**Kick-off memo: six-axis palletizing robot with vacuum gripper**

Postal operators are tendering for robot arms that take cartons off pallets and set them on conveyors. In their depots this is still done by hand and injures backs. Bids are scored on price and on years of upkeep, and the depots' own fitters do the upkeep. We expect to build 1,500 a year. Works cost should stay under €12,000 without the control cabinet, which is a separate project.

**Work**
- Payload 20 kg including the gripper; reach 1,813 mm from the swing axis to the wrist centre.
- Cartons up to 15 kg and 300 mm high, with tops of at least 200 × 300 mm. Allow 300 N of pull at the gripper.
- Stacks up to 1,500 mm above the floor. The farthest carton's centre lies 1,300 mm from the swing axis, and a carton must lift clear of its neighbours.
- The three main axes turn at 150°/s or more, the wrist axes at 350°/s or more.
- The arm can face every direction, with no dead sector.
- It repeats a position within ±1 mm.

**Site**
- Indoors, 5 to 40 °C, with cardboard dust.
- Concrete floor for M16 anchors, within 750 × 850 mm.
- At most 500 kg complete, for the depots' forklifts.
- 400 V three-phase through the cabinet, and compressed air at 6 bar.

**Safety and upkeep**
- If the control fails at full speed, the three main axes must still come to rest at the ends of their travel (ISO 10218-1). Afterwards only cheap parts may need renewal.
- The lines to the gripper wear first. They must be changeable without touching the cables in the arm.
- The tool flange follows ISO 9409-1-50-7-M6, so that depots can fit other grippers.

Processes and suppliers are open.

**Design reasoning**

## The far carton on top of the stack

The suction face lies 266 mm beyond the wrist centre: 153 to the flange and 113 of gripper. Lifting a 300 mm carton clear of a 1,500 mm stack therefore puts the wrist at 2,066 mm. From the shoulder the arm stretches 780 + √(860² + 150²) = 1,653 mm. The shoulder stands 160 mm off the swing axis, which gives the 1,813.

| Choice | Taken | Loses |
|---|---|---|
| Height | 450 mm pedestal, shoulder at 970: √(1,653² − 1,096²) + 160 + 125 of gripper offset = 1,522 mm | On the floor, shoulder at 520: 870 mm at most, short of 1,300 |
| A5 and A6 motors | Behind the elbow | In the wrist: 2 × 3.3 kg × 9.81 × 0.9 m = 58 N m more on A2, which has 40 to spare |
| Main reducers | Cycloidal | Planetary with 5 arcmin of play: 2.6 mm at 1,813 mm |
| Swing stop | Trailing slider | Fixed stop: cannot allow a full circle |
| Crash energy | Folding aluminium tubes | Springs: twice the peak force for the same stroke |

## What each axis must hold

| Axis | Motor, ratio | Rated, N m | Asked, N m | Speed |
|---|---|---|---|---|
| A1 swing | 10 N m, 126:1 | 900 | acceleration only | 200°/s |
| A2 shoulder | 10 N m, 145:1 | 1,150 | about 1,110 | 175°/s |
| A3 elbow | 4.5 N m, 126:1 | 410 | about 350 | 190°/s |
| A4, A5 | 2 N m, 80:1 | 82 | 80 | 430°/s |
| A6 | 2 N m, 50:1 | 33 | 25 | 630°/s |

The A2 and A3 loads are estimates at full stretch, still to be tested. A2 gives 10 × 145 × 0.8 = 1,160 N m, and its motor turns at 4,229 of 4,500 rpm, so ratio or speed can grow by 6% at most. On A1, a peak of 2,200 N m against roughly 240 kg m², rotors included, reaches full speed in about 0.4 s.

A4 and A5 see √(76² + 25²) = 80 N m only with the flange nearly level. With the flange down, as cartons travel, it is about 25. The reducers' own main bearings carry the links, helped at A5 by a ball bearing opposite.

## Three shafts through one forearm

The wrist motors drive concentric shafts: A4 is 37 × 27, A5 is 25 × 17 and A6 is 10 mm solid. Belts serve A4 and A5, and a jaw coupling serves A6. Mitre gears turn the last two drives across the wrist.

- The A5 shaft would whirl near 6,900 rpm on its end bearings, and lower still with the A6 shaft inside. It works at 5,733, so a third bearing halves the span.
- The A6 shaft would whirl at 2,050 rpm and works at 5,250. A small bearing in a bush inside the A5 shaft lifts the limit to about 8,000.
- The A5 middle bearing sits in aluminium with 0.01 mm of interference. This is gone after 0.01 / (37 × 11·10⁻⁶) = 25 K of warming, so a circlip holds the bearing.

## Stopping a runaway arm

A pin on the column pushes a slider along a trough in the base, 47 mm each way, so A1 turns ±185°. The slider then crushes a 25 × 2.5 tube: 38 kN × 42 mm = 1,596 J, against an estimated 1,480. A 32 mm pin loaded at its tip sees 38 kN × 32 mm / 3,217 mm³ = 380 MPa. A spring would peak near 70 kN and take it to about 700.

A2 and A3 have crush cups on steel blocks, folding at 43 and 24 kN. The A2 stop puts 43 kN × 0.145 m = 6.2 kN m into the structure. The link arm is a box about 150 × 88 with walls of 7 to 8 mm and a section modulus near 115 cm³ at its narrowest, so it sees no more than about 54 MPa there.

## Holding cardboard

A 160 × 250 face stays inside the smallest carton top. Its 28 foam cells of 24 mm hold 28 × 452 mm² × 0.06 MPa = 760 N, against 300. Behind each cell a 1.5 mm restrictor limits the leak where a cell is open. The pad plate and the restrictor plate are opened to 22 mm there. With 10 mm holes the gripper would weigh 5.1 kg and its hose 0.15, which leaves 14.75 kg for the carton. The wider holes save 28 × 302 mm² × (10 mm × 2.7 + 12 mm × 1.41 g/cm³) = 0.37 kg. An ejector on the gripper makes the vacuum from site air, so no vacuum hose has to pass through the arm.

## Materials at 1,500 a year

The cost aim settles the castings. This volume pays for patterns and gravity dies, not pressure dies. Iron serves up to the elbow, where stiffness is cheap. Aluminium begins where weight loads both A2 and A3. Six motors come in three sizes.

| Pieces | Material | Process | Asks of the shape |
|---|---|---|---|
| Pedestal | S235 | laser, bending, welding | flat walls, windows |
| Adapter plate | S235 | plasma, milling | flat seat over the welded top |
| Base, column, link arm | ductile iron | cored sand casting | 1.2 to 2° draft, about 3 mm stock |
| Arm and swivel housings | A356 | sand casting | faces open to the cutter |
| Forearm, wrist housing, cheek, belt cover | A356 | gravity die | draft, even walls |
| Motor plate, motor adapter | 6061-T6 | milling | few set-ups |
| Drive shafts | C45 | turning, grinding | keyseats, plain seats |
| Stop pins, stop blocks | 42CrMo4 | turning; sawing, drilling | plain bar shapes |
| Crush sleeves, cups | 6063-T6 | sawing; turning | constant wall |
| Steady bush | C10C | turning, lip rolled | thin lip |
| Restrictor plate; pad | acetal; foam | milling; cutting | flat sheet |

Motors, reducers, mitre gears, bearings, belts and the ejector are bought.

## Lines that twist and lines that wear

The harness rises through the hollow A1 reducer and twists 185° over 480 mm, or 385° a metre. It is therefore made of thin cables and 5 × 3 air lines. It loops past A2 and A3, and its air lines and tool cable end at a plate on the arm housing. The gripper's hose plugs in there and is changed alone.

## Building it up

The order is pedestal, adapter plate, base with the A1 reducer, column, A2 drive, link arm, arm housing, forearm. The wrist is built on the bench and slid in with its shafts. The A4 and A5 belts are led on, and their tension is measured, through two windows. Cables, oil, gripper and zeroing come last. The reducer flanges hold by friction, so an axis is zeroed again after it has been apart.

## Check against the brief

| Target | Verdict |
|---|---|
| Reach 1,813 mm | Met |
| Payload 20 kg | To be tested; A2 keeps only about 3%, A4 and A5 about 2% with the flange nearly level |
| Carton 15 kg | To be tested with the payload: the gripper's parts add up to about 4.7 kg and its hose to 0.15, which leaves 15.1 kg for the carton |
| Carton size, 300 N | Size met, face 160 × 250; pull to be tested: 760 N at 0.6 bar of vacuum if all cells are covered |
| 1,300 mm at the stack's top | Met, 1,522 |
| 150 and 350°/s | Met, 175 and 430 at the slowest |
| Every direction | Met, ±185° |
| ±1 mm | To be tested |
| Runaway stop, A1 to A3 | To be tested; folding forces are calculated. That only sleeves and cups then need renewal isn't shown: the shock on all six reducers has to be worked out |
| 750 × 850 mm, M16 anchors | Met, 640 × 744 |
| 500 kg | Not shown: 250 + 5 + 165 = 420 is a budget, and the masses of the drawn parts have to be added up |
| 5 to 40 °C, dust | To be tested |
| 400 V, 6 bar | 400 V met; air to be tested, as nearly 4 m of 3 mm bore costs pressure before the ejector; how much must first be calculated from its air use |
| Gripper lines changed alone | Met, they unplug at the arm housing |
| Tool flange | Met, seven M6 and a 6 mm pin hole on a 50 mm circle, recess 31.5 |
| €12,000 | Not costed; served by iron castings, gravity dies and shared motors. The parts list has to be priced before release |
| Years of upkeep | Open: lives of reducers, belts and gripper hose are still to be established |

These weak spots stay open:
- The two large motors work at 15 kPa of air-gap shear, where a closed, uncooled motor bears about 16. The elbow and wrist motors, as drawn, need about 19 and 20 kPa at their rated torque. The heat of all six at 40 °C must be calculated; where it is too high, the motor needs cooling or more length.
- The A5 buffers take a blow at jogging speed only. A4 and A6 have no hard stop. The cabinet must monitor the limits of all three.
- Near the ends of A4 and A6 the hose bends tightly and wears sooner. It needs a longer loop, or these axes a shorter range, if its life there proves too short.
- Past −102° of A5 the gripper clears the hose saddle only if A6 turns it aside. The controller must bar every other position there.

I do not accept that the carton falls on anyone if the gripper's hose bursts. The ejector therefore has a non-return valve, which shuts the vacuum in. How long leaking cardboard then holds must be tested before release. The gripper's small hollow may fill with air before the carton is down, so the manual also demands a fence that stops a flung carton.

design.py (build123d, millimetres) builds the pieces and their assembly, and ends with product, the parts list, where each made piece names the folder of its shop programs. Part 1 of 4:

FILE: design.py
"""Six-axis palletizing robot (20 kg, 1813 mm reach) on its pedestal, with dress hose and vacuum gripper.

Each link is drawn in a frame of its own: x forward, y to the motors' side, z up, link arm upright and forearm level.
"""
import math
from bisect import bisect
from functools import cache
from itertools import accumulate
from typing import NamedTuple

from build123d import *


X, Y, Z = Vector(1, 0, 0), Vector(0, 1, 0), Vector(0, 0, 1)


class Holes(NamedTuple):
    """Like holes. at: their mouths; out: the way out of the metal; sink: (diameter, height) cleared above each mouth."""
    at: list
    out: Vector
    d: float
    depth: float
    kind: str = "clear"  # clear, tapped, tapped through, reamed, reamed through
    sink: tuple = ()
    fine: float = 0  # pitch, where it is not the coarse one

    @property
    def pitch(self):
        return self.fine or PITCH.get(self.d, 0)


class Seat(NamedTuple):
    """A stepped bore with a lead-in: (diameter, depth) from the mouth inward, and a circlip groove (diameter, depth, width)."""
    at: tuple
    out: Vector
    steps: list
    groove: tuple = ()
    sealed: bool = False  # an O-ring lies in a recess at the mouth


class Facing(NamedTuple):
    """A machined face: a circle (d,) or a rectangle (w, h) about at, cleared for height above it, round a boss of diameter keep."""
    at: tuple
    out: Vector
    size: tuple
    height: float
    keep: float = 0
    corner: float = 10  # radius that the cutter leaves


class Slot(NamedTuple):
    """A milled slot with round ends about a and b on its floor."""
    a: tuple
    b: tuple
    out: Vector
    width: float
    height: float


class Keyed(NamedTuple):
    """A shaft end and the width of its key."""
    shaft: float
    key: float


class Pulley(NamedTuple):
    bore: Keyed
    hub: float
    length: float
    screw_at: float


class StopPin(NamedTuple):
    d: float
    length: float
    boss: float  # radius of the iron round it
    depth: float


class Buffer(NamedTuple):
    d: float
    length: float
    stud: int
    reach: float
    wall: float = 0  # of a crush cup
    cap: tuple = ()  # diameter and thickness of its steel cap


class Motor(NamedTuple):
    flange: float
    length: float
    pilot: float
    circle: float
    screw: int
    plate: float
    shaft: float
    reach: float
    key: float
    plug: float
    sockets: tuple  # mouths of the power and the resolver socket
    way: Vector
    nose: float  # length of the pilot
    hole: float
    stator: tuple  # bore and outside of the laminations


class Cycloid(NamedTuple):
    rim: float
    pilot: float
    hub: float
    length: float
    flange: tuple
    case_circle: float
    case_angles: tuple
    case_screw: int
    hub_circle: float
    hub_count: int
    hub_screw: int
    pins: int
    pin: float
    throw: float
    cranks: float
    ratio: int
    hollow: float
    tapped: bool  # the case's flange


class Wave(NamedTuple):
    rim: float
    pilot: float
    hub: float
    length: float
    case_circle: float
    case_screw: int
    hub_circle: float
    hub_screw: int
    reach: float
    shoulder: float  # of the input shaft


def facing(out, at=(0, 0, 0)):
    """The plane through at that looks along out."""
    return Plane(at, Y if abs(out.X) > 0.01 else X, out)


def polar(r, angle):
    return r * math.cos(math.radians(angle)), r * math.sin(math.radians(angle))


def spaced(count):
    return tuple((k + 0.5) * 360 / count for k in range(count))


def ring(at, out, circle, angles):
    """Points on a bolt circle."""
    return [facing(out, at).from_local_coords(polar(circle / 2, a)) for a in angles]


def dowel_slot(floor, pins, depth, play=0.02, travel=0.5):
    """For the second of two dowels: it points at the first, so that their distance may stray"""
    way = (Vector(pins.at[1]) - Vector(pins.at[0])).normalized() * travel
    return Slot(floor - way, floor + way, pins.out, pins.d + play, depth)


def tangents(face, radius, angles):
    """Planes on a face, round its middle, with x along the circle."""
    return [Plane(p, face.out.cross(p - Vector(face.at)), face.out) for p in ring(face.at, Y, 2 * radius, angles)]


def oil_ports(at, out, wall, sink=(), bore=6):
    """The thread for a DIN 906 M10x1 plug, and the bore from it through the wall."""
    return Holes(at, out, 10, 10, "tapped", sink, 1), Holes(at, out, bore, wall)


def notch(face, way, r0, r1, depth=8):
    """A zeroing notch in a face, from radius r0 out through the rim."""
    floor = Vector(face.at) - face.out * depth
    return Slot(floor + way * r0, floor + way * r1, face.out, NOTCH_W, depth)


def pin_seat(pin, at, out):
    return Seat(at, out, [(pin.d, pin.depth), (PIN_VENT, pin.depth + PIN_LEDGE + 2)])


def keyseat(end, z):
    """A closed DIN 6885 keyseat on the +x side of a shaft, with its middle at z."""
    floor, half = end.shaft / 2 - KEY_SUNK, (KEY_L - end.key) / 2
    return Slot((floor, 0, z - half), (floor, 0, z + half), X, end.key, KEY_SUNK)


# ---------------------------------------------------------------- sizes

CLEAR = {3: 3.4, 4: 4.5, 5: 5.5, 6: 6.6, 8: 9, 10: 11, 12: 13.5, 16: 17.5, 20: 22}
PITCH = {3: 0.5, 4: 0.7, 5: 0.8, 6: 1, 8: 1.25, 10: 1.5, 12: 1.75, 16: 2, 20: 2.5}
HEAD = {3: (5.5, 2.5), 4: (7, 3), 5: (8.5, 4), 6: (10, 5), 8: (13, 6), 10: (16, 8), 12: (18, 10), 16: (24, 14), 20: (30, 17)}
STOCK, DRAFT, LEAD, PLAY = 3, 2, 0.5, 0.06  # machining stock, draft, lead-in, play of pilots
KEY_W, KEY_L, KEY_SUNK = 3, 12, 1.8  # keys DIN 6885 A 3x3x12, tight (P9) in shaft and hub
SPIRAL_T = 0.79  # thickness of the spiral retaining rings
# Each axis is mastered by a gauge that enters a notch on both sides of the joint, at A1 0, A2 -90, A3 90 and A4 to A6 0
NOTCH_W = 5
BACKLASH, LEAST_DRAFT, PRESS = 0.08, 1.2, 0.01  # PRESS: interference of a bearing in its seat
CORD, GLAND_W, GLAND_H = 2, 2.6, 1.5  # O-rings: squeezed 25%, recess filled 80%
GASKET_T, GASKET_HOLE, WASHER = 1.5, 9.6, (5.3, 10, 1)  # foam gaskets are squeezed by a third, down onto M5 washers or sleeves that their holes grip
FOOT_WASHER, LOCK_WASHER = (10.5, 20, 2), (6.4, 11, 0.7)
EDGE_BREAK = 0.3  # cut edges that a hand meets are chamfered so much, or tumbled; they are drawn sharp
STUD, STUD_L = 6, 8  # thread of the clamps for harness and hose

# Axes
SHOULDER_X, SHOULDER_Z, LINK, ELBOW, FOREARM, FLANGE = 160, 520, 780, 150, 860, 153
POSE = {"A1": -60, "A2": -135, "A3": 149, "A4": 0, "A5": 76, "A6": 0}
RANGE = {"A1": (-185, 185), "A2": (-185, 65), "A3": (-138, 175), "A4": (-350, 350), "A5": (-130, 130), "A6": (-350, 350)}

# Bought drives
# At its 10 N m the large motor asks 15 kPa of magnets 75 across and 76 long; a shut, uncooled motor bears 16
AIR_GAP = 0.5
LARGE = Motor(130, 200, 110, 145, 8, 13, 24, 40, 8, 26, ((-14, 81, -138), (-14, 77, -178)), -X, 5, 9, (76, 118))
MEDIUM = Motor(110, 180, 95, 130, 8, 11, 19, 40, 6, 26, ((14, 71, -122), (14, 67, -160)), X, 5, 9, (49.5, 82.5))
SMALL = Motor(72, 180, 60, 75, 5, 9, 14, 30, 5, 20, ((-12, 49, -151), (13, 49, -151)), Z, 3, 7, (32.4, 54))
SHAFT_ROOM = 0.5  # the shafts of the A2 and A3 motors end so far short of the floor of their input gears
RV1 = Cycloid(250, 206, 176, 73, (22, 50), 228, tuple(s * a for s in (1, -1) for a in range(45, 136, 15)), 10, 150, 12, 12, 60, 5, 1.1, 62, 37, 64, True)
RV2 = Cycloid(222, 186, 160, 80, (24, 49), 204, spaced(16), 10, 134, 12, 12, 40, 7, 1.5, 45, 145, 0, True)
RV3 = Cycloid(160, 134, 114, 66, (20, 40), 147, spaced(16), 6, 94, 12, 10, 40, 5, 1.1, 32, 126, 0, False)
WAVE4 = Wave(110, 54, 80, 62, 70, 5, 99, 5, 68, 42)
WAVE5 = Wave(107, 68, 70, 48, 96, 5, 52, 6, 65, 47)  # housed unit of size 25
WAVE6 = Wave(93, 58, 56, 40, 82, 5, 46, 4, 57, 40)  # housed unit of size 20
WAVE_RATIO, WAVE_STEP, WAVE_RACE = {"A4": 80, "A5": 80, "A6": 50}, 10, 12  # WAVE_RACE: the output bearing's outside less its bore
A1_GEARS = (2, 25, 85)  # module, teeth of pinion and wheel
ARM_PULLEYS, A6_PULLEYS = (5, 32), (3, 30)  # HTD belts of A4 and A5, and of A6, all 1:1: pitch, teeth
PITCH_LINE = {3: 0.38, 5: 0.57}  # of an HTD belt, over the pulley's tips
A5_MITRE, A6_MITRE = (1.5, 28), (1, 24)  # module, teeth

# End stops act one to two and a half degrees past each end of the range. At A1 to A3 an aluminium tube folds at a steady force, and is then renewed.
# At full speed and reach, with gripper, a carton of 15 kg, the rotors and the fall over the stroke:
#   A1 brings 1480 J; its sleeve takes 38 kN x 42 mm = 1590 J; pin 380 MPa, tongue 410 MPa
#   A2 brings 1120 J; its cup takes 43 kN x 29 mm = 1240 J; pin 270 MPa
#   A3 brings 300 J; its cup takes 24 kN x 16 mm = 390 J; pin 300 MPa
PIN1, PIN2, PIN3 = StopPin(32, 32, 34, 50), StopPin(36, 50, 30, 54), StopPin(25, 34, 25, 39)
PIN_PRESS, PIN_VENT, PIN_LEDGE = 0.03, 20, 6  # a pin has no step: it is pressed down onto a vented ledge
BUFFER2, BUFFER3, BUFFER5 = Buffer(28, 45, 10, 16, 2.5, (36, 7)), Buffer(20, 26.5, 6, 7, 2, (24, 5)), Buffer(20, 6, 4, 8)
CUP_FLOOR, CAP_SPIGOT = 1.5, 2
STOP1_R, STOP2_R, STOP3_R, BLOCK2_R, BLOCK3_R = 176, 145, 135, 136.5, 128
BLOCK2, BLOCK3 = (135, 45, 50), (25, 60, 35)  # along the pin's path, across it, high; the ends of the A2 block are mitred to face the pin
BLOCK2_BOLTS = Holes([(x, 0, 37) for x in (-44, 0, 44)], Z, CLEAR[12], 37, sink=(20, 13))
BLOCK2_DOWELS = Holes([(x, 0, BLOCK2[2]) for x in (-22, 22)], Z, 16, BLOCK2[2], "reamed through")
DOWEL_POSITION = 0.02  # diameter of the tolerance zone
BLOCK2_STUDS = [Holes([(side * BLOCK2[0] / 2, 0, BLOCK2[2] / 2)], Vector(side, 1, 0).normalized(), BUFFER2.stud, BUFFER2.reach + 3, "tapped") for side in (-1, 1)]
BLOCK3_BOLTS = Holes([(0, y, 24) for y in (-19, 19)], Z, CLEAR[10], 24, sink=(17, 11))
BLOCK3_DOWELS = Holes([(0, 0, 0)], -Z, 12, 9, "reamed")
BLOCK3_WEB = 15  # between the recesses in which the cups stand
BLOCK3_STUDS = Holes([(BLOCK3_WEB / 2, 0, 18)], X, BUFFER3.stud, BLOCK3_WEB, "tapped through")
BLOCK3_RECESSES = [Facing((side * BLOCK3_WEB / 2, *BLOCK3_STUDS.at[0][1:]), X * side, (BUFFER3.d + 6,), (BLOCK3[0] - BLOCK3_WEB) / 2) for side in (1, -1)]

# Pedestal
STAND_W, STAND_L, STAND_H, STAND_Y, STAND_T, TOP_T = 420, 720, 400, 60, 10, 20
STAND_BAY, STAND_POST, STAND_ROWS = 220, 50, ((295, 95, 42), (130, 150, 25))  # windows: height of the middle, height, corner radius
END_BAY, STAND_HOLE, STAND_HOLE_H = 180, 16, STAND_H - 22
END_HOLES = Holes([(s * END_BAY * 7 / 8, STAND_HOLE_H, STAND_T) for s in (-1, 1)], Z, STAND_HOLE, STAND_T)  # the outer two of the row
FOOT_W, FOOT_L, FOOT_H, FOOT_T, FOOT_R, FOOT_Y = 70, 110, 170, 8, 12, (-325, -110, 110, 325)
FOOT_ANCHOR, GUSSET_Y = Holes([(80, 0, FOOT_T)], Z, CLEAR[16], FOOT_T), 29
FOOT_BOLTS = Holes([(FOOT_T, 0, z) for z in (65, 135)], X, CLEAR[10], FOOT_T)
SIDE_TAPS = Holes([(y, z, STAND_T) for y in FOOT_Y for _, _, z in FOOT_BOLTS.at], Z, 10, STAND_T, "tapped through")
ADAPTER_L, ADAPTER_W, ADAPTER_T = 520, 400, 30

# Base
BASE_L, BASE_W, BASE_X, BASE_FOOT, BASE_TOP, BASE_FLOOR, BASE_DECK = 430, 370, -45, 26, 235, 14, 212
BASE_REAR, RV1_Z = BASE_X - BASE_L / 2, BASE_TOP - 3
BASE_BOLTS = Holes([(BASE_X + x, y, BASE_FOOT - 2) for x in (-185, 185) for y in (-155, 155)], Z, CLEAR[20], BASE_FOOT - 2, sink=(38, 4))
BASE_PINS = Holes([(-150, y, 0) for y in (-155, 155)], -Z, 12, 14, "reamed")
BASE_PIN_HOLE = BASE_PINS._replace(at=BASE_PINS.at[:1])
BASE_SLOT = dowel_slot(Vector(BASE_PINS.at[1]) + Z * BASE_PINS.depth, BASE_PINS, BASE_PINS.depth)
BASE_SOLE = Facing((BASE_X, 0, 0), -Z, (BASE_L + 20, BASE_W + 10), STOCK + 1)
BASE_CROWN = Facing((-40, 0, BASE_TOP), Z, (360, 280), STOCK + 1)
BOX_W, BOX_ROOM_W = 272, 254  # the connector box, outside and inside
BASE_BACK = Facing((BASE_REAR, 0, 100), -X, (BOX_W + 14, 220), 7)
TUBE_D, TUBE_BORE, TUBE_RIM, TUBE_L, TUBE_NOSE = 60, 52, 80, 120, (56, 6)  # the nose leads the lip seal on
TUBE_RIM_T, TUBE_COLLAR, TUBE_LEAD = 2.9, (RV1.hollow - PLAY, 22), 2  # the collar stands in the carrier's bore, behind its lead-in
TUBE_GROOVE, TUBE_TRACK = (9, 3.4), 96  # place and width for an O-ring of 2.5, squeezed 20%; start of the seal's hardened track
TUBE_PIN = Holes([(35.5, 0, RV1_Z - 3)], Z, 4, 7.5, "reamed")  # keeps the tube from turning
TUBE_EYE = Holes([(*TUBE_PIN.at[0][:2], 0)], -Z, 4.1, TUBE_RIM_T)
BASE_SEAT = Seat((0, 0, BASE_TOP), Z, [(RV1.hub, 3), (TUBE_RIM, 6), (TUBE_BORE + 6, 28)])
BASE_RING = Holes(ring((0, 0, BASE_DECK), Z, RV1.hub_circle, spaced(RV1.hub_count)), -Z, CLEAR[12], RV1_Z - BASE_DECK, sink=(22, 4))
BASE_CLAMP = Holes([(-114, 0, 0)], -Z, STUD, BASE_FLOOR, "tapped through")
BASE_TAPS = Holes([(116, y, 0) for y in (-14, 14)], -Z, 6, BASE_FLOOR, "tapped through")  # for the angle that holds the harness on the A1 axis
DRAIN_R, DRAIN_D, DRAIN_Y = 52, 8, -124  # the A1 oil runs through the carrier and a drilling in the deck to a plug outside
BASE_DRAIN = Seat((0, -DRAIN_R, RV1_Z), Z, [(DRAIN_D, 15)], sealed=True)
BASE_PORT = oil_ports([(0, DRAIN_Y, RV1_Z - 10)], -Y, -DRAIN_Y - DRAIN_R - 1, (18, 5), DRAIN_D - 1)
BASE_NOTCH = notch(BASE_SEAT, Y, 114, 130, 5)
# Trailing stop of A1: the column's pin pushes a slider along a trough, onto a sleeve that crushes and is then renewed
TROUGH, TROUGH_X, TROUGH_DEPTH, TROUGH_LID = (86, 260), -170, 33, 12
SLIDER_TRAVEL, SLIDER_Y = 47, 20  # each way from the middle; where the pin last left it
SLIDER, TONGUE = (49.6, 60, TROUGH_DEPTH - 0.3), (30, 24, 64)  # across, along, high
SLIDER_GAP = 33  # between the runners, which pass beside the folding sleeve
CRUSH, CRUSH_STROKE = (25, 2.5, 60), 42  # diameter, wall, length
TROUGH_AT = (TROUGH_X, 0, BASE_TOP)
TROUGH_ROOM = Facing((TROUGH_X, 0, BASE_TOP - TROUGH_DEPTH), Z, (50, TONGUE[1] + 2 * (SLIDER_TRAVEL + CRUSH[2])), TROUGH_DEPTH, corner=5)
LID_BOLTS = Holes([(x, y, TROUGH_LID) for x in (-34, 34) for y in range(-70, 71, 28)], Z, CLEAR[8], TROUGH_LID)
LID_TAPS = Holes([(0, side * (TROUGH_ROOM.size[1] / 2 - 6), TROUGH_LID) for side in (-1, 1)], Z, 8, TROUGH_LID, "tapped through")
TROUGH_TAPS = Holes([(TROUGH_X + x, y, BASE_TOP) for x, y, _ in LID_BOLTS.at], Z, 8, 18, "tapped")
EARTH_TAP = Holes([(BASE_REAR + 50, 72, 105)], -X, 6, 12, "tapped through", (16, 3))  # in a lug behind the connector plate
DECK_FIXTURE = Holes(ring((0, 0, BASE_TOP + STOCK), Z, 104, range(0, 360, 60)), Z, CLEAR[6], BASE_TOP + STOCK - BASE_DECK + 2)  # hold the casting for milling
FOOT_FIXTURE = Holes([(x, y, 0) for x in (-185, -115, 85) for y in (-168, 168)], -Z, CLEAR[6], BASE_FOOT)  # likewise
PANEL_W, PANEL_H, PANEL_T, PANEL_Z, WINDOW = 216, 170, 4, 103, (176, 130)
PANEL_SCREWS = [(u, v) for u in (-98, 0, 98) for v in (-75, 75)]
PANEL_TAPS = Holes([(BASE_REAR, u, PANEL_Z + v) for u, v in PANEL_SCREWS], -X, 5, 13, "tapped")
MOTOR_SOCKET, DATA_SOCKET, TOOL_SOCKET, AIR_UNIONS = (30, -38), (-74, -24), (-48, -24), [(-74, -50), (-48, -50)]
SOCKET_PINS = [(6 * (k % 10) - 27, 6 * (k // 10) - 9) for k in range(40)]
SOCKET_EARTHS = [(9 * k - 31.5, 15) for k in range(8)]  # terminals of the shield frame, on the leading earth contacts
SOCKET_BOLTS = Holes([(u, v, -4) for u in (-51.5, 51.5) for v in (-16, 16)], -Z, CLEAR[4], 4)
SOCKET_TAPS = Holes([(MOTOR_SOCKET[0] + u, MOTOR_SOCKET[1] + v, PANEL_T) for u, v, _ in SOCKET_BOLTS.at], Z, 4, PANEL_T, "tapped through")
BOARD_W, BOARD_H, BOARD_T, BOARD_V, BOARD_LIFT = 160, 78, 1.6, 24, 8
RESOLVER_PLUGS, DATA_PLUG = [(24 * k - 60, 25) for k in range(6)], (-52, -30)
DATA_NETS = ("+24V", "GND", "RX_P", "RX_N", "TX_P", "TX_N")
BOARD_HOLES = [(u, v) for u in (-75, 0, 75) for v in (-34, 34)]
CLINCH_HOLES = Holes([(u, v + BOARD_V, PANEL_T) for u, v in BOARD_HOLES], Z, 4.2, PANEL_T)
ADAPTER_BOLTS = Holes([(BASE_X + x, y, -17) for x in (-238, 238) for y in (-110, 0, 110)], Z, CLEAR[16], ADAPTER_T - 17, sink=(26, 17))
ADAPTER_TAPS = Holes([(x, y, 0) for x, y, _ in BASE_BOLTS.at], Z, 20, ADAPTER_T, "tapped through")
ADAPTER_PINS = BASE_PINS._replace(out=Z, depth=12)
TOP_TAPS = Holes([(y, -x - STAND_Y, TOP_T) for x, y, _ in ADAPTER_BOLTS.at], Z, 16, TOP_T, "tapped through")

# Rotating column; rows are z, x from, x to, y from, y to, fullness
TABLE_R, TABLE_Z, TABLE_TOP, COLUMN_TOP = 138, RV1_Z + RV1.flange[1], 318, 345
RING_R, HUB_Y, MOTOR2_Y, RING_LAND = 138, -107, 18, 30
RING_Y, MOTOR1_X = HUB_Y + RV2.flange[1], -A1_GEARS[0] * sum(A1_GEARS[1:]) / 2
UPRIGHT = [(300, 34, 128, -66, 66, 2.6), (345, 42, 160, -60, 60, 3), (390, 46, 222, -52, 52, 3.5), (440, 44, 262, -48, 48, 4), (520, 34, 286, -44, 44, 4)]
UPRIGHT_ROOM = [(341, 56, 140, -46, 46, 3), (390, 61, 200, -38, 38, 3.5), (440, 59, 240, -34, 34, 4)]
UPRIGHT_PRINT, UPRIGHT_PRINT_D = (105, 0, 372), 40
MOTOR_BOSS = [(TABLE_Z + 6, -160, -60, -52, 52, 4), (TABLE_Z + 30, -176, -44, -67, 67, 6), (COLUMN_TOP + 6, -177, -43, -68, 68, 6)]
TABLE_SOLE = Facing((35, 0, TABLE_Z), -Z, (370, 300), 8)
TABLE_STOP = pin_seat(PIN1, (STOP1_R, 0, TABLE_Z), -Z)
COLUMN_DECK, BRACKET_LAND = Facing((-94, 0, COLUMN_TOP), Z, (188, 220), 9), Facing((-5, -73, COLUMN_TOP), Z, (30, 74), 9)
TABLE_SEAT = Seat((0, 0, TABLE_Z), -Z, [(RV1.pilot, 20), (184, 44), (100, 49), (75, 57), (TUBE_D + 4, 70)], sealed=True)
TABLE_PORT = oil_ports([(-22, 70, COLUMN_TOP)], Z, COLUMN_TOP - TABLE_Z - TABLE_SEAT.steps[1][1])  # A1 filler
TABLE_RING = Holes(ring((0, 0, TABLE_TOP - 6), Z, RV1.case_circle, RV1.case_angles), Z, CLEAR[10], TABLE_TOP - 6 - TABLE_Z, sink=(18, 36))
TABLE_FIXTURE = Holes(ring(TABLE_SEAT.at, Z, 242, (-127.5, -82.5, -52.5, 52.5, 82.5, 127.5)), -Z, CLEAR[6], TABLE_TOP + 3 - TABLE_Z)
MOTOR1_SEAT = Seat((MOTOR1_X, 0, COLUMN_TOP), Z, [(LARGE.pilot, 6), (62, 44)], sealed=True)
MOTOR1_TAPS = Holes(ring(MOTOR1_SEAT.at, Z, LARGE.circle, spaced(4)), Z, 8, 14, "tapped")
RING_FACE = Facing((SHOULDER_X, RING_Y, SHOULDER_Z), -Y, (2 * RING_R + 4,), STOCK + 1)
RING_SEAT = Seat(RING_FACE.at, -Y, [(RV2.pilot, 28), (170, 35)], sealed=True)
RING_BOLTS = Holes(ring((SHOULDER_X, RING_LAND, SHOULDER_Z), Y, RV2.case_circle, RV2.case_angles), Y, CLEAR[10], RING_LAND - RING_Y, sink=(18, 20))
RING_LUG = (-70, 30, 148)  # angle, width, outer radius
TABLE_NOTCH, RING_NOTCH = notch(TABLE_SEAT, Y, 134, 141), notch(RING_FACE, X, 124, 139, 5)
MOTOR2_FACE = Facing((SHOULDER_X, MOTOR2_Y, SHOULDER_Z), Y, (178,), STOCK + 1)
MOTOR2_SEAT = Seat(MOTOR2_FACE.at, Y, [(LARGE.pilot, 6)], sealed=True)
MOTOR2_TAPS = Holes(ring(MOTOR2_FACE.at, Y, LARGE.circle, spaced(4)), Y, 8, 15, "tapped")
RING_PORTS = oil_ports(ring(MOTOR2_FACE.at, Y, 152, (90, 270)), Y, MOTOR2_Y - RING_Y - RING_SEAT.steps[1][1])  # A2 drain and filler
BRACKET_TAPS = Holes([(x, -82, COLUMN_TOP) for x in (-26, -2)], Z, 6, 10, "tapped")
BRACKET_T, BRACKET_R = 6, 8
TWIST_Z, STAY_H = (80, 570), 48  # the harness twists between two stays on the A1 axis: their heights, their stem
ANGLE_W, ANGLE_TOE, ANGLE_H = 50, 128, TWIST_Z[0] + 14 - BASE_FLOOR  # carries the lower stay
ANGLE_BOLTS = Holes([(x, y, BRACKET_T) for x, y, _ in BASE_TAPS.at], Z, CLEAR[6], BRACKET_T)
ANGLE_CLAMP = Holes([(STAY_H, 0, TWIST_Z[0] - BASE_FLOOR)], -X, STUD, BRACKET_T, "tapped through")
BRACKET_TABS = ((-36, 9, -STAY_H, TWIST_Z[1] + 15 - COLUMN_TOP), (34, 66, -228, 82))  # x from, x to, outer face, height
BRACKET_CLAMPS = [Holes([(-11, -STAY_H, TWIST_Z[1] - COLUMN_TOP)], Y, STUD, BRACKET_T, "tapped through"), Holes([(50, -228, 68)], -Y, STUD, BRACKET_T, "tapped through"),
                  Holes([(-92, -172, 0)], -Z, STUD, BRACKET_T, "tapped through")]  # this clamp hangs below, clear of the link arm when the A2 stop is crushed
BRACKET_BOLTS = Holes([(x, y, BRACKET_T) for x, y, _ in BRACKET_TAPS.at], Z, CLEAR[6], BRACKET_T)

# Link arm
LINK_NEAR, LINK_FAR, LINK_WALL = -126, -214, 7
LINK_MID, HUB_FACE, COVER_Y, HUB_FLOOR = (LINK_NEAR + LINK_FAR) / 2, HUB_Y + 3, LINK_FAR - 4, HUB_Y - 26
LINK_ROWS = [(z, -w, w, LINK_FAR, LINK_NEAR, 5) for z, w in ((-116, 116), (15, 115), (110, 96), (210, 80), (400, 75), (600, 74), (700, 80), (770, 88), (868, 88))]
LINK_ROOM = [(z, -w, w, LINK_FAR + LINK_WALL, LINK_NEAR - LINK_WALL, 5) for z, w in ((104, 84), (210, 72), (400, 67), (600, 66), (700, 70))]
CORE_HOLES, CORE_HOLE_D, CORE_RIM = (212, 580), 55, (36, 3)  # the rim: radius, height
LINK_HUBS = ((0, RV2, 102), (LINK, RV3, 78))  # place along the link, reducer, radius of the boss
HUB_FACES = [Facing((0, HUB_FACE, z), Y, (2 * r + 30, 2 * r + 96), STOCK + 1) for z, _, r in LINK_HUBS]
HUB_SEATS = [Seat((0, HUB_FACE, z), Y, [(rv.hub, 3)]) for z, rv, _ in LINK_HUBS]
HUB_RINGS = [Holes(ring((0, HUB_FLOOR, z), Y, rv.hub_circle, spaced(rv.hub_count)), -Y, CLEAR[rv.hub_screw], HUB_Y - HUB_FLOOR, sink=(HEAD[rv.hub_screw][0] + 2, 8)) for z, rv, _ in LINK_HUBS]
HUB_RELIEF = (70, 10)  # diameter and depth
HUB_FIXTURES = [Holes(ring((0, HUB_FACE - HUB_RELIEF[1], z), Y, 48, spaced(6)), Y, CLEAR[6], HUB_FACE - HUB_RELIEF[1] - HUB_FLOOR + 2) for z, _, _ in LINK_HUBS]
COVER_T, COVER_EDGE = 2, 9
COVER_FACES = [Facing((0, COVER_Y, z), -Y, (2 * r + 30, 2 * r + 30), STOCK + 1) for z, _, r in LINK_HUBS]
COVER_TAPS = [Holes(ring((0, COVER_Y, z), Y, 2 * (r - COVER_EDGE), spaced(6)), -Y, 5, 12, "tapped") for z, _, r in LINK_HUBS]
LINK_PINS = ((PIN2, (0, RING_Y - 4 - PIN2.length, STOP2_R)), (PIN3, (0, LINK_NEAR + 3, LINK - STOP3_R)))
STOP_LANDS = [Facing(at, Y, (2 * pin.boss + 4,), STOCK + 1) for pin, at in LINK_PINS]
STOP_SEATS = [pin_seat(pin, at, Y) for pin, at in LINK_PINS]
HUB_NOTCHES = [notch(face, way, r - 1.5, r + 4) for face, way, (_, _, r) in zip(HUB_FACES, (X, -X), LINK_HUBS)]
LINK_EARTH = Holes([(10, COVER_Y, 350)], -Y, 6, 14, "tapped through", (30, 4))
GATE_PAD = Facing((0, LINK_MID - 34, LINK_ROWS[0][0] - 14), Y, (70, 32), 68)  # where the gate is milled off
LINK_CLAMPS = [Holes([(-30, COVER_Y, 270)], -Y, STUD, 14, "tapped through", (30, 4)), Holes([(-78, LINK_MID, 630)], -X, STUD, 14, "tapped through")]
TYPE_PLATE, TYPE_PLATE_Z = (44, 44, 0.5), 300  # left blank
CLAMP_PAD = Facing(Vector(LINK_CLAMPS[1].at[0]) + (-15, 18, 0), -Y, (30, 56), 36)

# Arm housing; rows are x, z from, z to, -y from, -y to, fullness
CASE_REAR, CASE_FRONT, CASE_WEB, BARREL_R, MOTOR3_Y, NOSE_CIRCLE = 52, 175, 108, 84, 4, 134
BARREL_Y = HUB_Y + RV3.flange[1]
GEAR_CASE = [(CASE_REAR - 6, 86, 276, -86, 86, 5), (100, 86, 276, -86, 86, 5), (135, 80, 256, -81, 81, 3), (166, 75, 227, -76, 76, 2), (CASE_FRONT + 6, 75, 225, -75, 75, 2)]
GEAR_ROOM = [(10, 93, 269, -79, 79, 5), (60, 93, 269, -79, 79, 5), (96, 93, 269, -79, 79, 5), (CASE_WEB - 2, 97, 264, -75, 75, 5)]
FRONT_ROOM = [(128, 94, 240, -68, 68, 3), (138, 94, 232, -66, 66, 2.6), (156, 97, 204, -53, 53, 2), (215, 97, 203, -52, 52, 2)]
NECK = [(20, -60, 60, -16, 52, 3, 0), (60, -48, 100, -24, 56, 3, 0), (100, 10, 120, -44, 56, 3, 0), (135, 56, 130, -44, 48, 3, 0), (165, 76, 130, -30, 30, 3, 0)]
NECK_ROOMS = ((40, 28, 84, -20, 40), (26, 56, 90, -10, 56))  # size in x and y, middle, floor
BARREL_FACE = Facing((0, BARREL_Y, 0), -Y, (2 * BARREL_R + 4,), STOCK + 1)
BARREL_SEAT = Seat(BARREL_FACE.at, -Y, [(RV3.pilot, 23), (122, 30)], sealed=True)
BARREL_TAPS = Holes(ring(BARREL_FACE.at, Y, RV3.case_circle, RV3.case_angles), -Y, 6, 17, "tapped")
MOTOR3_FACE = Facing((0, MOTOR3_Y, 0), Y, (152,), 40)
MOTOR3_SEAT = Seat(MOTOR3_FACE.at, Y, [(MEDIUM.pilot, 6)], sealed=True)
BARREL_PORTS = oil_ports(ring(MOTOR3_FACE.at, Y, 126, (90, 270)), Y, MOTOR3_Y - BARREL_Y - BARREL_SEAT.steps[0][1])  # A3 drain and filler
MOTOR3_TAPS = Holes(ring(MOTOR3_FACE.at, Y, MEDIUM.circle, spaced(4)), Y, 8, 17, "tapped")
CASE_BACK = Facing((CASE_REAR, 0, 190), -X, (200, 210), 14)
CASE_NOSE = Facing((CASE_FRONT, 0, ELBOW), X, (190, 190), 8)
WEB_FACE = Facing((CASE_WEB, 0, ELBOW), -X, (64,), 6)
WEB_SEAT = Seat(WEB_FACE.at, -X, [(47 - PRESS, 11), (44, 24)], (48.5, 4, 1))  # bearing 6807 and its retaining ring
NOSE_SEAT = Seat(CASE_NOSE.at, X, [(112, 6)])
NOSE_TAPS = Holes(ring(CASE_NOSE.at, X, NOSE_CIRCLE, spaced(8)), X, 8, 18, "tapped")
PLATE_T, PLATE_W, PLATE_H, PLATE_Z, ADAPTER6_L = 12, 170, 186, 181, 40
PLATE_TAPS = Holes([(CASE_REAR, y, z) for y, z in ((0, 266), (-75, 174), (75, 174), (-65, 107), (65, 107))], -X, 6, 15, "tapped")
PLATE_PINS = Holes([(CASE_REAR, y, 128) for y in (-74, 74)], -X, 6, 9, "reamed")
# A window in each side reaches the belts, to lead them on and to measure their tension, and the set screws of the shafts' pulleys
HATCH, HATCH_AT, HATCH_SCREWS = (54, 84), (83, 88, 216), [(u, v) for u in (-18, 18) for v in (-34, 34)]
HATCH_FACES = [Facing((HATCH_AT[0], side * HATCH_AT[1], HATCH_AT[2]), Y * side, (HATCH[0] + 14, HATCH[1] + 14), STOCK + 1) for side in (1, -1)]
HATCH_WINDOWS = [Facing(Vector(f.at) - f.out * 16, f.out, (38, 52), 16) for f in HATCH_FACES]
HATCH_TAPS = [Holes([facing(f.out, f.at).from_local_coords(p) for p in HATCH_SCREWS], f.out, 4, 8, "tapped") for f in HATCH_FACES]
CASE_CLAMPS = [Holes([(88, 0, 276)], Z, STUD, 10, "tapped", (24, 3)), Holes([(146, 0, 244)], Vector(1, 0, 1).normalized(), STUD, 10, "tapped", (24, 8))]
MOTOR_Y, MOTOR_Z = 40, ELBOW + 75  # A4 motor on the near side, A5 motor on the far side; the centres, 85, suit a belt of 330
PLATE_X = CASE_REAR - PLATE_T
WRIST_MOTORS = [(PLATE_X, MOTOR_Y, MOTOR_Z), (PLATE_X, -MOTOR_Y, MOTOR_Z), (PLATE_X, 0, ELBOW)]
TAKE_UP = SMALL.hole - SMALL.screw  # the A4 and A5 motors slide so far on their screws to tension the belts
PLATE_SEATS = [Seat(at, -X, [(SMALL.pilot + more, PLATE_T)]) for at, more in zip(WRIST_MOTORS, (TAKE_UP, TAKE_UP, 0))]
DRESS_SOCKET, DRESS_UNIONS, DRESS_SCREWS = (-46, 290), [(-70, 290), (-94, 290)], [(-48, 268), (-22, 268)]  # (y, z) on the plate where the dress hose plugs in
PLATE_HOLES = [Holes([p for at in WRIST_MOTORS for p in ring(at, X, SMALL.circle, spaced(4))], -X, 5, PLATE_T, "tapped through"),
               Holes([(PLATE_X, y, z) for _, y, z in PLATE_TAPS.at], -X, CLEAR[6], PLATE_T),
               Holes([(PLATE_X, y, z) for _, y, z in PLATE_PINS.at[:1]], -X, PLATE_PINS.d, PLATE_T, "reamed through"),
               Holes([(PLATE_X, y, z) for y, z in DRESS_SCREWS], -X, 5, PLATE_T, "tapped through")]
PLATE_SLOT = dowel_slot(Vector(PLATE_PINS.at[1]), PLATE_PINS, PLATE_T)
ADAPTER6_HOLES = Holes(ring((0, 0, 0), Z, SMALL.circle, spaced(4)), -Z, CLEAR[5], ADAPTER6_L)
ADAPTER6_SEAT = Seat((0, 0, 0), -Z, [(SMALL.pilot, 4), (44, ADAPTER6_L + 3)])
BARREL_NOTCH = notch(BARREL_FACE, -X, BARREL_R - 4, BARREL_R + 2)
BLOCK2_AT, = tangents(RING_FACE, BLOCK2_R, (sum(RANGE["A2"]) / 2 + 180,))
BLOCK3_AT, = tangents(BARREL_FACE._replace(at=(0, LINK_NEAR + 5 + BLOCK3[2], 0)), BLOCK3_R, (-sum(RANGE["A3"]) / 2,))
BLOCK2_TAPS, BLOCK2_PINS, BLOCK3_TAPS, BLOCK3_PINS = (Holes([at.from_local_coords(p[:2]) for p in holes.at], -Y, *size) for at, holes, size in (
    (BLOCK2_AT, BLOCK2_BOLTS, (12, 21, "tapped")), (BLOCK2_AT, BLOCK2_DOWELS, (16, 24, "reamed")),
    (BLOCK3_AT, BLOCK3_BOLTS, (10, 29, "tapped")), (BLOCK3_AT, BLOCK3_DOWELS, (12, 15.5, "reamed"))))
BLOCK2_LAND = Slot(*(BLOCK2_AT.from_local_coords((x, 0)) for x in (-42, 42)), -Y, BLOCK2[1] + 9, STOCK + 1)
BLOCK3_LAND = Facing(BLOCK3_AT.origin, -Y, (84,), STOCK + 1)

# Forearm, along its own z from the arm housing
FOREARM_L, FOREARM_RIM, FOREARM_ROOT, FOREARM_TIP, FOREARM_WALL, FOREARM_FLANGE = 195, 74, 57, 51, 7, 14
FOREARM_BOLTS = Holes(ring((0, 0, 0), Z, NOSE_CIRCLE, spaced(8)), -Z, CLEAR[8], FOREARM_FLANGE)
FOREARM_RING = Holes(ring((0, 0, FOREARM_L - 11), Z, WAVE4.case_circle, spaced(8)), -Z, CLEAR[5], 11, sink=(18, 5))
FOREARM_END = Facing((0, 0, FOREARM_L), Z, (120,), 6)
FOREARM_NOTCH = notch(FOREARM_END, Y, 53, 58)
WAVE4_X = CASE_FRONT + FOREARM_L + WAVE4.length

# Wrist housing, from the wrist centre
WRIST_REAR, HEAD_R, HEAD_Y, SPIGOT_Y = WAVE4_X - FOREARM, 54, 34, 48
WRIST_TUBE = [(WRIST_REAR + 4, -44, 44, -44, 44, 2), (-385, -43, 43, -43, 43, 2), (-300, -38, 38, -38, 38, 2.2), (-180, -34, 34, -34, 34, 2.4), (-80, -28, 28, -30, 30, 2.6), (-20, -28, 28, -29, 29, 3)]
WRIST_BACK = Facing((WRIST_REAR, 0, 0), -X, (140, 140), 6)
STEADY_D, STEADY_L = 76, 13  # a ring with a bearing 6805 halves the span of the A5 shaft
CLIP5 = (38.5, 1)  # groove of the retaining ring beside a bearing 6805: diameter, width
STEADY_SEAT = Seat((0, 0, 0), -Z, [(37 - PRESS, 10), (34, STEADY_L)], (CLIP5[0], 3, CLIP5[1]))  # the aluminium lets go of the bearing when warm, so a retaining ring holds it
WRIST_SEAT = Seat(WRIST_BACK.at, -X, [(WAVE4.hub, 4), (STEADY_D, 4 + STEADY_L)])
WRIST_RING = Holes(ring(WRIST_BACK.at, X, WAVE4.hub_circle, spaced(8)), -X, CLEAR[5], 10)
WRIST_LAND = Facing((WRIST_REAR + WRIST_RING.depth, 0, 0), X, (130,), 8, 89)
HEAD_FACE = (2 * HEAD_R + 4,)
HEAD_FAR = Facing((0, -HEAD_Y, 0), -Y, HEAD_FACE, STOCK + 1)
HEAD_NEAR = [Facing((0, SPIGOT_Y, 0), Y, (60,), STOCK + 1), Facing((0, 38, 0), Y, HEAD_FACE, 14, 40 + PRESS), Facing((0, HEAD_Y, 0), Y, HEAD_FACE, 4, 43)]  # bearing 6808
HEAD_SEAT = Seat(HEAD_FAR.at, -Y, [(WAVE5.pilot, 5), (63, 58)])
HEAD_TAPS = Holes(ring(HEAD_FAR.at, Y, WAVE5.case_circle, spaced(8)), -Y, WAVE5.case_screw, 14, "tapped")
NECK_SEAT = Seat((-38, 0, 0), X, [(37 - PRESS, 15), (34, 18)], (CLIP5[0], 8, CLIP5[1]))  # lip seal, retaining ring, bearing 6805
HEAD_BORE = Seat((HEAD_R + 1, 0, 0), X, [(47, 15), (45, HEAD_R + 1 - NECK_SEAT.at[0])])  # takes the sealing cap
CROSS_SEAT = Seat((0, SPIGOT_Y, 0), Y, [(19 - PRESS, 22), (16, 26)], (20, 3, 1.1))  # two bearings 6800 with a lip seal between them, DIN 472 groove
HEAD_PORT = oil_ports([(0, 0, 2 - HEAD_R)], -Z, 22, (16, 3))  # fills with the wrist turned over, and drains
NECK_TAPS = [Holes([(-60, 0, 25 * side)], Z * side, BUFFER5.stud, 11, "tapped through", (BUFFER5.d + 1, 4)) for side in (1, -1)]  # buffers of A5
WRIST_NOTCH, HEAD_NOTCH = notch(WRIST_BACK, Z, 53, 58), Slot((0, HEAD_Y - 12, 5 - HEAD_R), (0, HEAD_Y + 1, 5 - HEAD_R), -Z, NOTCH_W, 6)
RAIL_Z, RAIL_T, RAIL_W, RAIL_HOLDERS = 46, 8, 24, (-392, -136)
RAIL_TAPS = Holes([(x, 0, RAIL_Z) for x in (-290, -170)], Z, 6, 10, "tapped", (26, 5))
RAIL_BOLTS = Holes([(x, 0, RAIL_T) for x, _, _ in RAIL_TAPS.at], Z, CLEAR[6], RAIL_T)
RAIL_CLAMPS = Holes([(x, 0, RAIL_T) for x in RAIL_HOLDERS], Z, STUD, RAIL_T, "tapped through")

# Swivel housing, from the wrist centre toward the flange
CROSS_X, NOSE_X, NOSE_R, TIP_R, CHEEK_IN, CHEEK_OUT, COVER_H = 75, 101, 47, 34, 36, 63, 20
CHEEK_FAR, CHEEK_H = -HEAD_Y - WAVE5.length + 2, 16
SWIVEL_OUT = Facing((30, CHEEK_OUT, 0), Y, (190, 120), 6)
SWIVEL_IN = Facing((0, CHEEK_IN, 0), -Y, HEAD_FACE, 6)
SWIVEL_END = Facing((78, CHEEK_FAR, 0), -Y, (90, 100), 6)
SWIVEL_NOSE = Facing((NOSE_X, 0, 0), X, (2 * NOSE_R + 4,), 9)
SUPPORT_SEAT = Seat(SWIVEL_IN.at, -Y, [(52.02, 10), (48, 28)])  # the outer ring of the bearing 6808 floats, 1 off the floor
BELT_ROOM = Facing((CROSS_X / 2 + 10, SPIGOT_Y, 0), Y, (CROSS_X + 20, 40), CHEEK_OUT - SPIGOT_Y)
IDLER, IDLER_THROW, IDLER_D, IDLER_FOOT, IDLER_L, IDLER_FLATS = (CROSS_X / 2, 14.4), 1.5, 12, 4.5, 18.5, (8, 4)  # two bearings 6800 on an eccentric tension the A6 belt
IDLER_HOLE = Holes([(IDLER_THROW, 0, IDLER_L)], Z, CLEAR[4], IDLER_L)
IDLER_TAP = Holes([(IDLER[0] + IDLER_THROW, SPIGOT_Y, -IDLER[1])], Y, 4, 8, "tapped")
IDLER_ROOM = Facing(IDLER_TAP.at[0], Y, (25,), BELT_ROOM.height)
LOWER_SEAT = CROSS_SEAT._replace(at=(CROSS_X, SPIGOT_Y, 0))
WAVE6_SEAT = Seat(SWIVEL_NOSE.at, X, [(WAVE6.pilot, 5)])
MITRE_ROOM = Facing((CROSS_X - 14, 4, 0), X, (41, 30), NOSE_X - CROSS_X + 9)
WAVE6_TAPS = Holes(ring(SWIVEL_NOSE.at, X, WAVE6.case_circle, spaced(8)), X, WAVE6.case_screw, 12, "tapped")
SWIVEL_PORT = oil_ports([(91, 0, NOSE_R - 2)], Z, 31, (16, 3))
SWIVEL_NOTCHES = [Slot((0, CHEEK_IN - 1, 5 - HEAD_R), (0, CHEEK_IN + 12, 5 - HEAD_R), -Z, NOTCH_W, 6), Slot((NOSE_X - 5, 0, 4 - NOSE_R), (NOSE_X + 1, 0, 4 - NOSE_R), -Z, NOTCH_W, 5)]
BELT_COVER_TAPS = Holes(ring((0, CHEEK_OUT, 0), Y, 2 * HEAD_R - 22, (70, 180, 290)) + ring((CROSS_X, CHEEK_OUT, 0), Y, 53, (90, 270)), Y, 4, 10, "tapped")
CHEEK_TAPS = Holes([(x, CHEEK_FAR, side * z) for x, z in ((72, 20), (92, 14)) for side in (-1, 1)], -Y, 8, 20, "tapped")  # carry the torque of A5 by friction
CHEEK_PIN = Holes([(90, CHEEK_FAR, 0)], -Y, 6, 11, "reamed")
CHEEK_FACE = Facing((30, CHEEK_FAR, 0), Y, (190, 120), STOCK + 1)
CHEEK_SEAT = Seat((0, CHEEK_FAR, 0), Y, [(WAVE5.hub, 2)])
CHEEK_RING = Holes(ring((0, CHEEK_FAR - 9, 0), Y, WAVE5.hub_circle, spaced(8)), -Y, CLEAR[WAVE5.hub_screw], 7, sink=(11, 8))
CHEEK_BOLTS = Holes([(x, y - 8, z) for x, y, z in CHEEK_TAPS.at], -Y, CLEAR[CHEEK_TAPS.d], 8, sink=(15, 9))
CHEEK_CLAMP = Holes([(44, CHEEK_FAR - CHEEK_H, 0)], -Y, STUD, CHEEK_H, "tapped through")
CHEEK_DOWEL = CHEEK_PIN._replace(out=Y, depth=10)
BELT_COVER_FACE = Facing((30, CHEEK_OUT, 0), -Y, (190, 120), STOCK + 1)
BELT_COVER_BOLTS = Holes([p + Y * 8 for p in BELT_COVER_TAPS.at], Y, CLEAR[4], 8, sink=(8, 13))

# Wrist drive line, along x from the elbow
PULLEY5_X, PULLEY4_X, PULLEY_W, BELT_W, BEARING4_X = 58, 79, 11, 9, CASE_WEB + WEB_SEAT.groove[1]
SHAFT4, SHAFT5, SHAFT6 = (86, WAVE4_X - WAVE4.shoulder - 1), (PULLEY5_X, FOREARM - 26), (41, FOREARM - 9)  # from, to
SHAFT4_L, SHAFT5_L, SHAFT6_L = (b - a for a, b in (SHAFT4, SHAFT5, SHAFT6))
END4, END5, END6 = Keyed(34, KEY_W), Keyed(25, KEY_W), Keyed(10, KEY_W)
SHAFT4_D, SHAFT4_BORE, SHAFT4_END, SHAFT5_BORE = 37, 27, BEARING4_X - SHAFT4[0], 17
BEARING4, BEARING5, BEARING6 = (35, 47, 7), (END5.shaft, 37, 7), (END6.shaft, 19, 5)  # 6807, 6805, 6800
NECK_Z = NECK_SEAT.groove[1] - NECK_SEAT.at[0]  # from the wrist centre back to the bearing that locates the A5 shaft
SHAFT5_GROOVE = (24.2, FOREARM - NECK_Z - BEARING5[2] - SHAFT5[0], 1.3)  # snap ring behind that bearing: diameter, front flank, width
SHAFT5_SEATS = [Seat((0, 0, z), out, [(BEARING6[1] - PRESS, BEARING6[2])]) for z, out in ((0, -Z), (SHAFT5_L, Z))]
# A bearing 6700 near the middle of the A6 shaft lifts its first whirl from 2050 to 8100 rpm; it runs at 5250. The bearing sits on a shoulder in a bush,
# under a rolled lip, and three set screws through the wall of the A5 shaft centre the bush and stand in its groove
STEADY6, SHAFT6_D = (END6.shaft, 15, 4), END6.shaft - 0.01  # the shaft is ground g6, and slides in its bearings
BUSH_D, BUSH_L, BUSH_X, BUSH_GROOVE, BUSH_LIP = 16.8, 24, 420, (14.4, 4.2), (16, 13.8, 0.5)  # BUSH_X: its middle; diameter, width; outside, bore, thickness
BUSH_STEPS = [(STEADY6[1] - PRESS, STEADY6[2]), (13.6, STEADY6[2] + 1), (11, BUSH_L)]
BUSH_TAPS = [Holes([(*polar(END5.shaft / 2, a), BUSH_X - SHAFT5[0])], Vector(polar(1, a)), 4, 4.5, "tapped through") for a in (0, 120, 240)]
CROSS_SHAFT, CROSS_COLLAR, PULLEY_Y = (9, 72), (31, 40), 52  # along y from the wrist's middle plane
COLLAR_D, COLLAR_LEAD = 13, (11.6, 2)  # the lip seal's track, hardened and plunge-ground; a cone of 19 degrees leads onto it
SEAL_SPACER = (16.6, 18.9, 2.9)  # one on each side keeps the seal on its track
SHAFT4_KEYS, SHAFT5_KEYS, SHAFT6_KEYS, CROSS_KEYS = ([keyseat(end, z) for z in places] for end, places in (
    (END4, (13, SHAFT4_L - 13)), (END5, (12.5, SHAFT5_L - 11.5)), (END6, (7.5, SHAFT6_L - 7.5)), (END6, (CROSS_SHAFT[0] + 7.5, CROSS_SHAFT[1] - 10))))
WAVE_KEYS = {w: [keyseat(END6, w.reach - 7.5)] for w in (WAVE5, WAVE6)}
SHIM, NECK_SHIM = (END6.shaft, 13, 3), (END5.shaft, 30, 1)  # graded in steps of 0.02, they set each mitre gear's mounting distance and take its thrust
WHEEL1_Z, WHEEL1_W, WHEEL1_SEAT, WHEEL1_BORE = RV1_Z + RV1.length + 3, 16, (100, 8), 68

WHEEL1_HOLES = Holes(ring((0, 0, WHEEL1_W), Z, 84, spaced(6)), Z, CLEAR[5], 8)
PINION1 = (18, 40, 32, 26)  # face width, hub, length, place of the set screw
DRIVER4, DRIVER5 = (Pulley(Keyed(SMALL.shaft, SMALL.key), 28, x + PULLEY_W - PLATE_X - 5, x - PLATE_X) for x in (PULLEY4_X, PULLEY5_X))
PULLEY4, PULLEY5, PULLEY6 = Pulley(END4, 46, BEARING4_X - PULLEY4_X, 18), Pulley(END5, 37, 19.5, 16), Pulley(END6, 20, 20, 16)
PULLEY4_NOSE, PULLEY4_SEAT = 39, Seat((0, 0, 0), -Z, [(BEARING5[1] - PRESS, 6), (END4.shaft, PULLEY4.length)])
GROOVE, RIM = (1.6, 2.2, 6, 0.5), (2.5, 1.5)  # HTD 5M groove: radius, depth, flare, radius at the tips; a pulley's flange: height, thickness
COUPLING_D, COUPLING_HUB, COUPLING_GAP, SPIDER_T = 30, 13, 13, 10
COUPLING_X = SHAFT5[0] - SHIM[2]  # front end of the jaw coupling; its shim leaves the A6 shaft 0.05 of end play

# Tool flange: ISO 9409-1-50-7-M6
TOOL_D, TOOL_T, TOOL_CIRCLE, TOOL_RECESS, TOOL_BORE = 63, 14, 50, (31.5, 6), 20
TOOL_TAPS = Holes(ring((0, 0, 0), Z, TOOL_CIRCLE, range(45, 360, 45)), -Z, 6, 12, "tapped through")
TOOL_PIN = Holes([(TOOL_CIRCLE / 2, 0, 0)], -Z, 6, 12, "reamed through")
TOOL_BOLTS = Holes(ring((0, 0, 5), Z, WAVE6.hub_circle, spaced(8)), -Z, CLEAR[4], 7, sink=(7.5, 5))
TOOL_SEAT = Seat((0, 0, 0), -Z, [TOOL_RECESS, (TOOL_BORE, TOOL_T)])
TOOL_NOTCH = notch(TOOL_SEAT, -X, TOOL_D / 2 + 0.5, TOOL_D / 2 + 4, 7)

# Gripper, below the flange
GRIP_X, GRIP_W, GRIP_L, GRIP_H, GRIP_WALL, GRIP_ROOF = 125, 160, 250, 44, 4, 7
SPACER_T, ARM_T, CAP_T, RESTRICTOR_T, PAD_T, FOAM_T = 12, 10, 6, 15, 10, 20
FOAM_HOLE = 24  # 28 of them hold 760 N at 0.6 bar of vacuum
CELL_D = 22  # the plates and gaskets are opened so far behind the foam's holes, to save weight
GRIP_TOP, GRIP_BODY = -SPACER_T - ARM_T, GRIP_L - 2 * CAP_T
SPACER_HOLES = [Holes(TOOL_TAPS.at, Z, CLEAR[6], SPACER_T), Holes(TOOL_PIN.at, Z, 6, SPACER_T, "reamed through")]
SUCTION = [(32 * i - 48, 32 * k - 96) for i in range(4) for k in range(7)]
PAD_SCREWS = [(x, y) for x in (-72, 72) for y in (-85, 0, 85)]
CAP_SCREWS = [(x, z) for x in (-72, 72) for z in (-8, 8 - GRIP_H)]
ARM_TAPS = Holes([(x, y, 0) for x in (-60, -36) for y in (-30, 30)], Z, 6, GRIP_ROOF, "tapped through")
EJECTOR, EJECTOR_AT, SILENCER = (64, 190, 70), (22, 0, 0), (-14, 55, 70)
EJECTOR_TAPS = Holes([(EJECTOR_AT[0] + x, y, 0) for x in (-22, 22) for y in (-103, 103)], Z, 5, GRIP_ROOF, "tapped through")
VACUUM_PORT, EJECTOR_SEAL = Holes([EJECTOR_AT], Z, 20, GRIP_ROOF), 25
EJECTOR_AIR, EJECTOR_PLUG = [(-42, -84, 52), (-42, -68, 52)], (-42, -82, 32)  # suction and blow-off; valves
ARM_CLAMP = Holes([(-10, -82, ARM_T)], Z, STUD, ARM_T, "tapped through")
ARM_RING = Holes([p + Z * ARM_T for p in TOOL_TAPS.at], Z, CLEAR[6], ARM_T)
ARM_PIN = Holes([(TOOL_CIRCLE / 2, 0, ARM_T)], Z, 6, 6, "reamed")  # blind, so that the pin cannot drop out
ARM_BOLTS = Holes([(GRIP_X + x, y, ARM_T) for x, y, _ in ARM_TAPS.at], Z, CLEAR[6], ARM_T)
EJECTOR_BOLTS = Holes([(x - EJECTOR_AT[0], y, 6) for x, y, _ in EJECTOR_TAPS.at], Z, CLEAR[5], 6)
SUCTION_HOLES = Holes([(x, y, -GRIP_H) for x, y in SUCTION], -Z, 10, GRIP_WALL)
RESTRICTORS = Holes([(x, y, 3) for x, y in SUCTION], Z, 1.5, 3, sink=(CELL_D, RESTRICTOR_T - 3))  # limit the leak at open holes
PAD_TAPS = Holes([(x, y, -GRIP_H) for x, y in PAD_SCREWS], -Z, 5, 14, "tapped through")
PAD_SLEEVE = (*WASHER[:2], RESTRICTOR_T + 2 * WASHER[2])  # takes a screw's preload past the acetal plate and both gaskets
RESTRICTOR_BOLTS = Holes([(x, y, RESTRICTOR_T) for x, y in PAD_SCREWS], Z, PAD_SLEEVE[1] + 0.5, RESTRICTOR_T)
PAD_BOLTS = Holes([(x, y, 6) for x, y in PAD_SCREWS], -Z, CLEAR[5], PAD_T - 6, sink=(10, 6))
CAP_TAPS = [Holes([(x, way * GRIP_BODY / 2, z) for x, z in CAP_SCREWS], Y * way, 5, 12, "tapped") for way in (1, -1)]

# Clamps of harness and dress hose: bore, height of the bore over the foot
CLAMP, FLOOR_CLAMP, STAY, ARM_STAY, HOLDER, HOSE_STAY = (27, 28), (32, 28), (32, STAY_H), (27, 48), (18, 33), (18, 70)
HOSE, DIN_47100 = "spiral", ("white", "brown", "green", "yellow", "grey", "pink")

STAND = Pos(0, STAND_Y, 0)
BASE = Pos(0, 0, STAND_H + TOP_T + ADAPTER_T) * Rot(0, 0, -90)
COLUMN = BASE * Rot(0, 0, POSE["A1"])
ARM = COLUMN * Pos(SHOULDER_X, 0, SHOULDER_Z) * Rot(0, POSE["A2"] + 90, 0)
HOUSING = ARM * Pos(0, 0, LINK) * Rot(0, POSE["A3"] - 90, 0)
WRIST = HOUSING * Pos(FOREARM, 0, ELBOW) * Rot(POSE["A4"], 0, 0)
SWIVEL = WRIST * Rot(0, POSE["A5"], 0)
TOOL = SWIVEL * Pos(FLANGE, 0, 0) * Rot(POSE["A6"], 0, 0) * Rot(0, -90, 0)
GRIPPER = TOOL * Pos(GRIP_X, 0, GRIP_TOP)
PANEL = BASE * facing(X, (BASE_REAR - WASHER[2] - PANEL_T, 0, PANEL_Z)).location


# ---------------------------------------------------------------- features

CUT = Mode.SUBTRACT
UP = (Align.CENTER, Align.CENTER, Align.MIN)


def outline(points, on=Plane.XY):
    """A closed sketch through corners (x, y) or (x, y, radius)."""
    with BuildSketch(on, mode=Mode.PRIVATE) as sketch:
        Polygon(*[p[:2] for p in points], align=None)
        for x, y, radius in (p for p in points if len(p) == 3):
            fillet(sketch.vertices().sort_by_distance((x, y, 0))[0], radius)
    return sketch.sketch


def panel(width, height, radius, on=Plane.XY):
    with BuildSketch(on, mode=Mode.PRIVATE) as sketch:
        RectangleRounded(width, height, radius)
    return sketch.sketch


def lobe(r0, r1, span, on=Plane.XY):
    """Two circles, span apart along x, and their tangents."""
    angle = math.degrees(math.acos((r0 - r1) / span))
    (x0, y0), (x1, y1) = polar(r0, angle), polar(r1, angle)
    with BuildSketch(on, mode=Mode.PRIVATE) as sketch:
        with BuildLine():
            ThreePointArc((x0, y0), (-r0, 0), (x0, -y0))
            Line((x0, -y0), (span + x1, -y1))
            ThreePointArc((span + x1, -y1), (span + r1, 0), (span + x1, y1))
            Line((span + x1, y1), (x0, y0))
        make_face()
    return sketch.sketch


def turn(points, on=Plane.XY, mode=Mode.ADD):
    """Revolves the section (radius, height) about the plane's normal."""
    revolve(outline(points, Plane(on.origin, on.x_dir, -on.y_dir)), Axis(on.origin, on.z_dir), mode=mode)


def sleeve(d, bore, z0, z1, on=Plane.XY, mode=Mode.ADD):
    turn([(bore / 2, z0), (d / 2, z0), (d / 2, z1), (bore / 2, z1)], on, mode)


def lean(height, angle=DRAFT):
    return abs(height) * math.tan(math.radians(angle))


def drum(r, z0, z1, edge, on):
    """A cast boss along the pull, widest at the parting (z = 0)."""
    turn([(0, z0), (r - lean(z0), z0, edge), (r, 0), (r - lean(z1), z1, edge), (0, z1)], on)


def cast_pad(width, height, radius, z0, z1, on):
    """A cast lug along the pull, widest at the parting (z = 0)."""
    for z in (z0, z1):
        less = lean(z)
        loft([panel(width, height, radius, on), panel(width - 2 * less, height - 2 * less, radius - less, on.offset(z))])


def parting(at):
    """A plane that looks along y, moved to y = 0."""
    return Plane((at.origin.X, 0, at.origin.Z), at.x_dir, at.z_dir)


def ridge(at, out, pull, size):
    """Gives a cast face that lies along the pull its draft to both sides of the parting."""
    across = Plane(at, pull, pull.cross(out))
    extrude(outline([(-size, -lean(size, LEAST_DRAFT)), (0.5, 0), (size, -lean(size, LEAST_DRAFT)), (size, 10), (-size, 10)], across), size, both=True, mode=CUT)


def tap_drill(holes):
    """Diameter and depth of the drilled hole under a thread."""
    return round(holes.d - holes.pitch, 2), holes.depth + (2 * holes.pitch if holes.kind == "tapped" else 0)


def machine(*features):
    """Cuts faces, seats and holes into the part that is being built."""
    for f in features:
        if isinstance(f, Facing) and len(f.size) == 2:
            extrude(panel(*f.size, f.corner, facing(f.out, f.at)), f.height, mode=CUT)
        elif isinstance(f, Facing):
            sleeve(f.size[0], f.keep, 0, f.height, facing(f.out, f.at), CUT)
        elif isinstance(f, Slot):
            a, b = Vector(f.a), Vector(f.b)
            with BuildSketch(Plane((a + b) / 2, b - a, f.out), mode=Mode.PRIVATE) as slot:
                SlotCenterToCenter((b - a).length, f.width)
            extrude(slot.sketch, f.height, mode=CUT)
        elif isinstance(f, Seat):
            r, sunk = f.steps[0][0] / 2, GLAND_H * f.sealed
            tops = [sunk + LEAD, *(depth for _, depth in f.steps)]
            wall = [p for (d, depth), top in zip(f.steps, tops) for p in ((d / 2, -top), (d / 2, -depth))]
            recess = [(r + GLAND_W, 0), (r + GLAND_W, -sunk)] if f.sealed else []
            turn([(0, 0), *recess, (r + LEAD, -sunk), *wall, (0, -tops[-1])], facing(f.out, f.at), CUT)
            if f.groove:
                d, depth, width = f.groove
                sleeve(d, 0, -depth, width - depth, facing(f.out, f.at), CUT)
        else:
            wall = [(f.sink[0] / 2, f.sink[1]), (f.sink[0] / 2, 0)] if f.sink else []
            wall += [(f.d / 2, 0), (f.d / 2, -f.depth)]
            if f.kind in ("tapped", "reamed"):
                d, depth = tap_drill(f) if f.kind == "tapped" else (f.d - 0.2, f.depth + 1)
                wall += [(d / 2, -f.depth), (d / 2, -depth)]
            with BuildPart(mode=Mode.PRIVATE) as hole:
                turn([(0, wall[0][1]), *wall, (0, wall[-1][1])])
            with Locations(*[facing(f.out, p).location for p in f.at]):
                add(hole.part, mode=CUT)
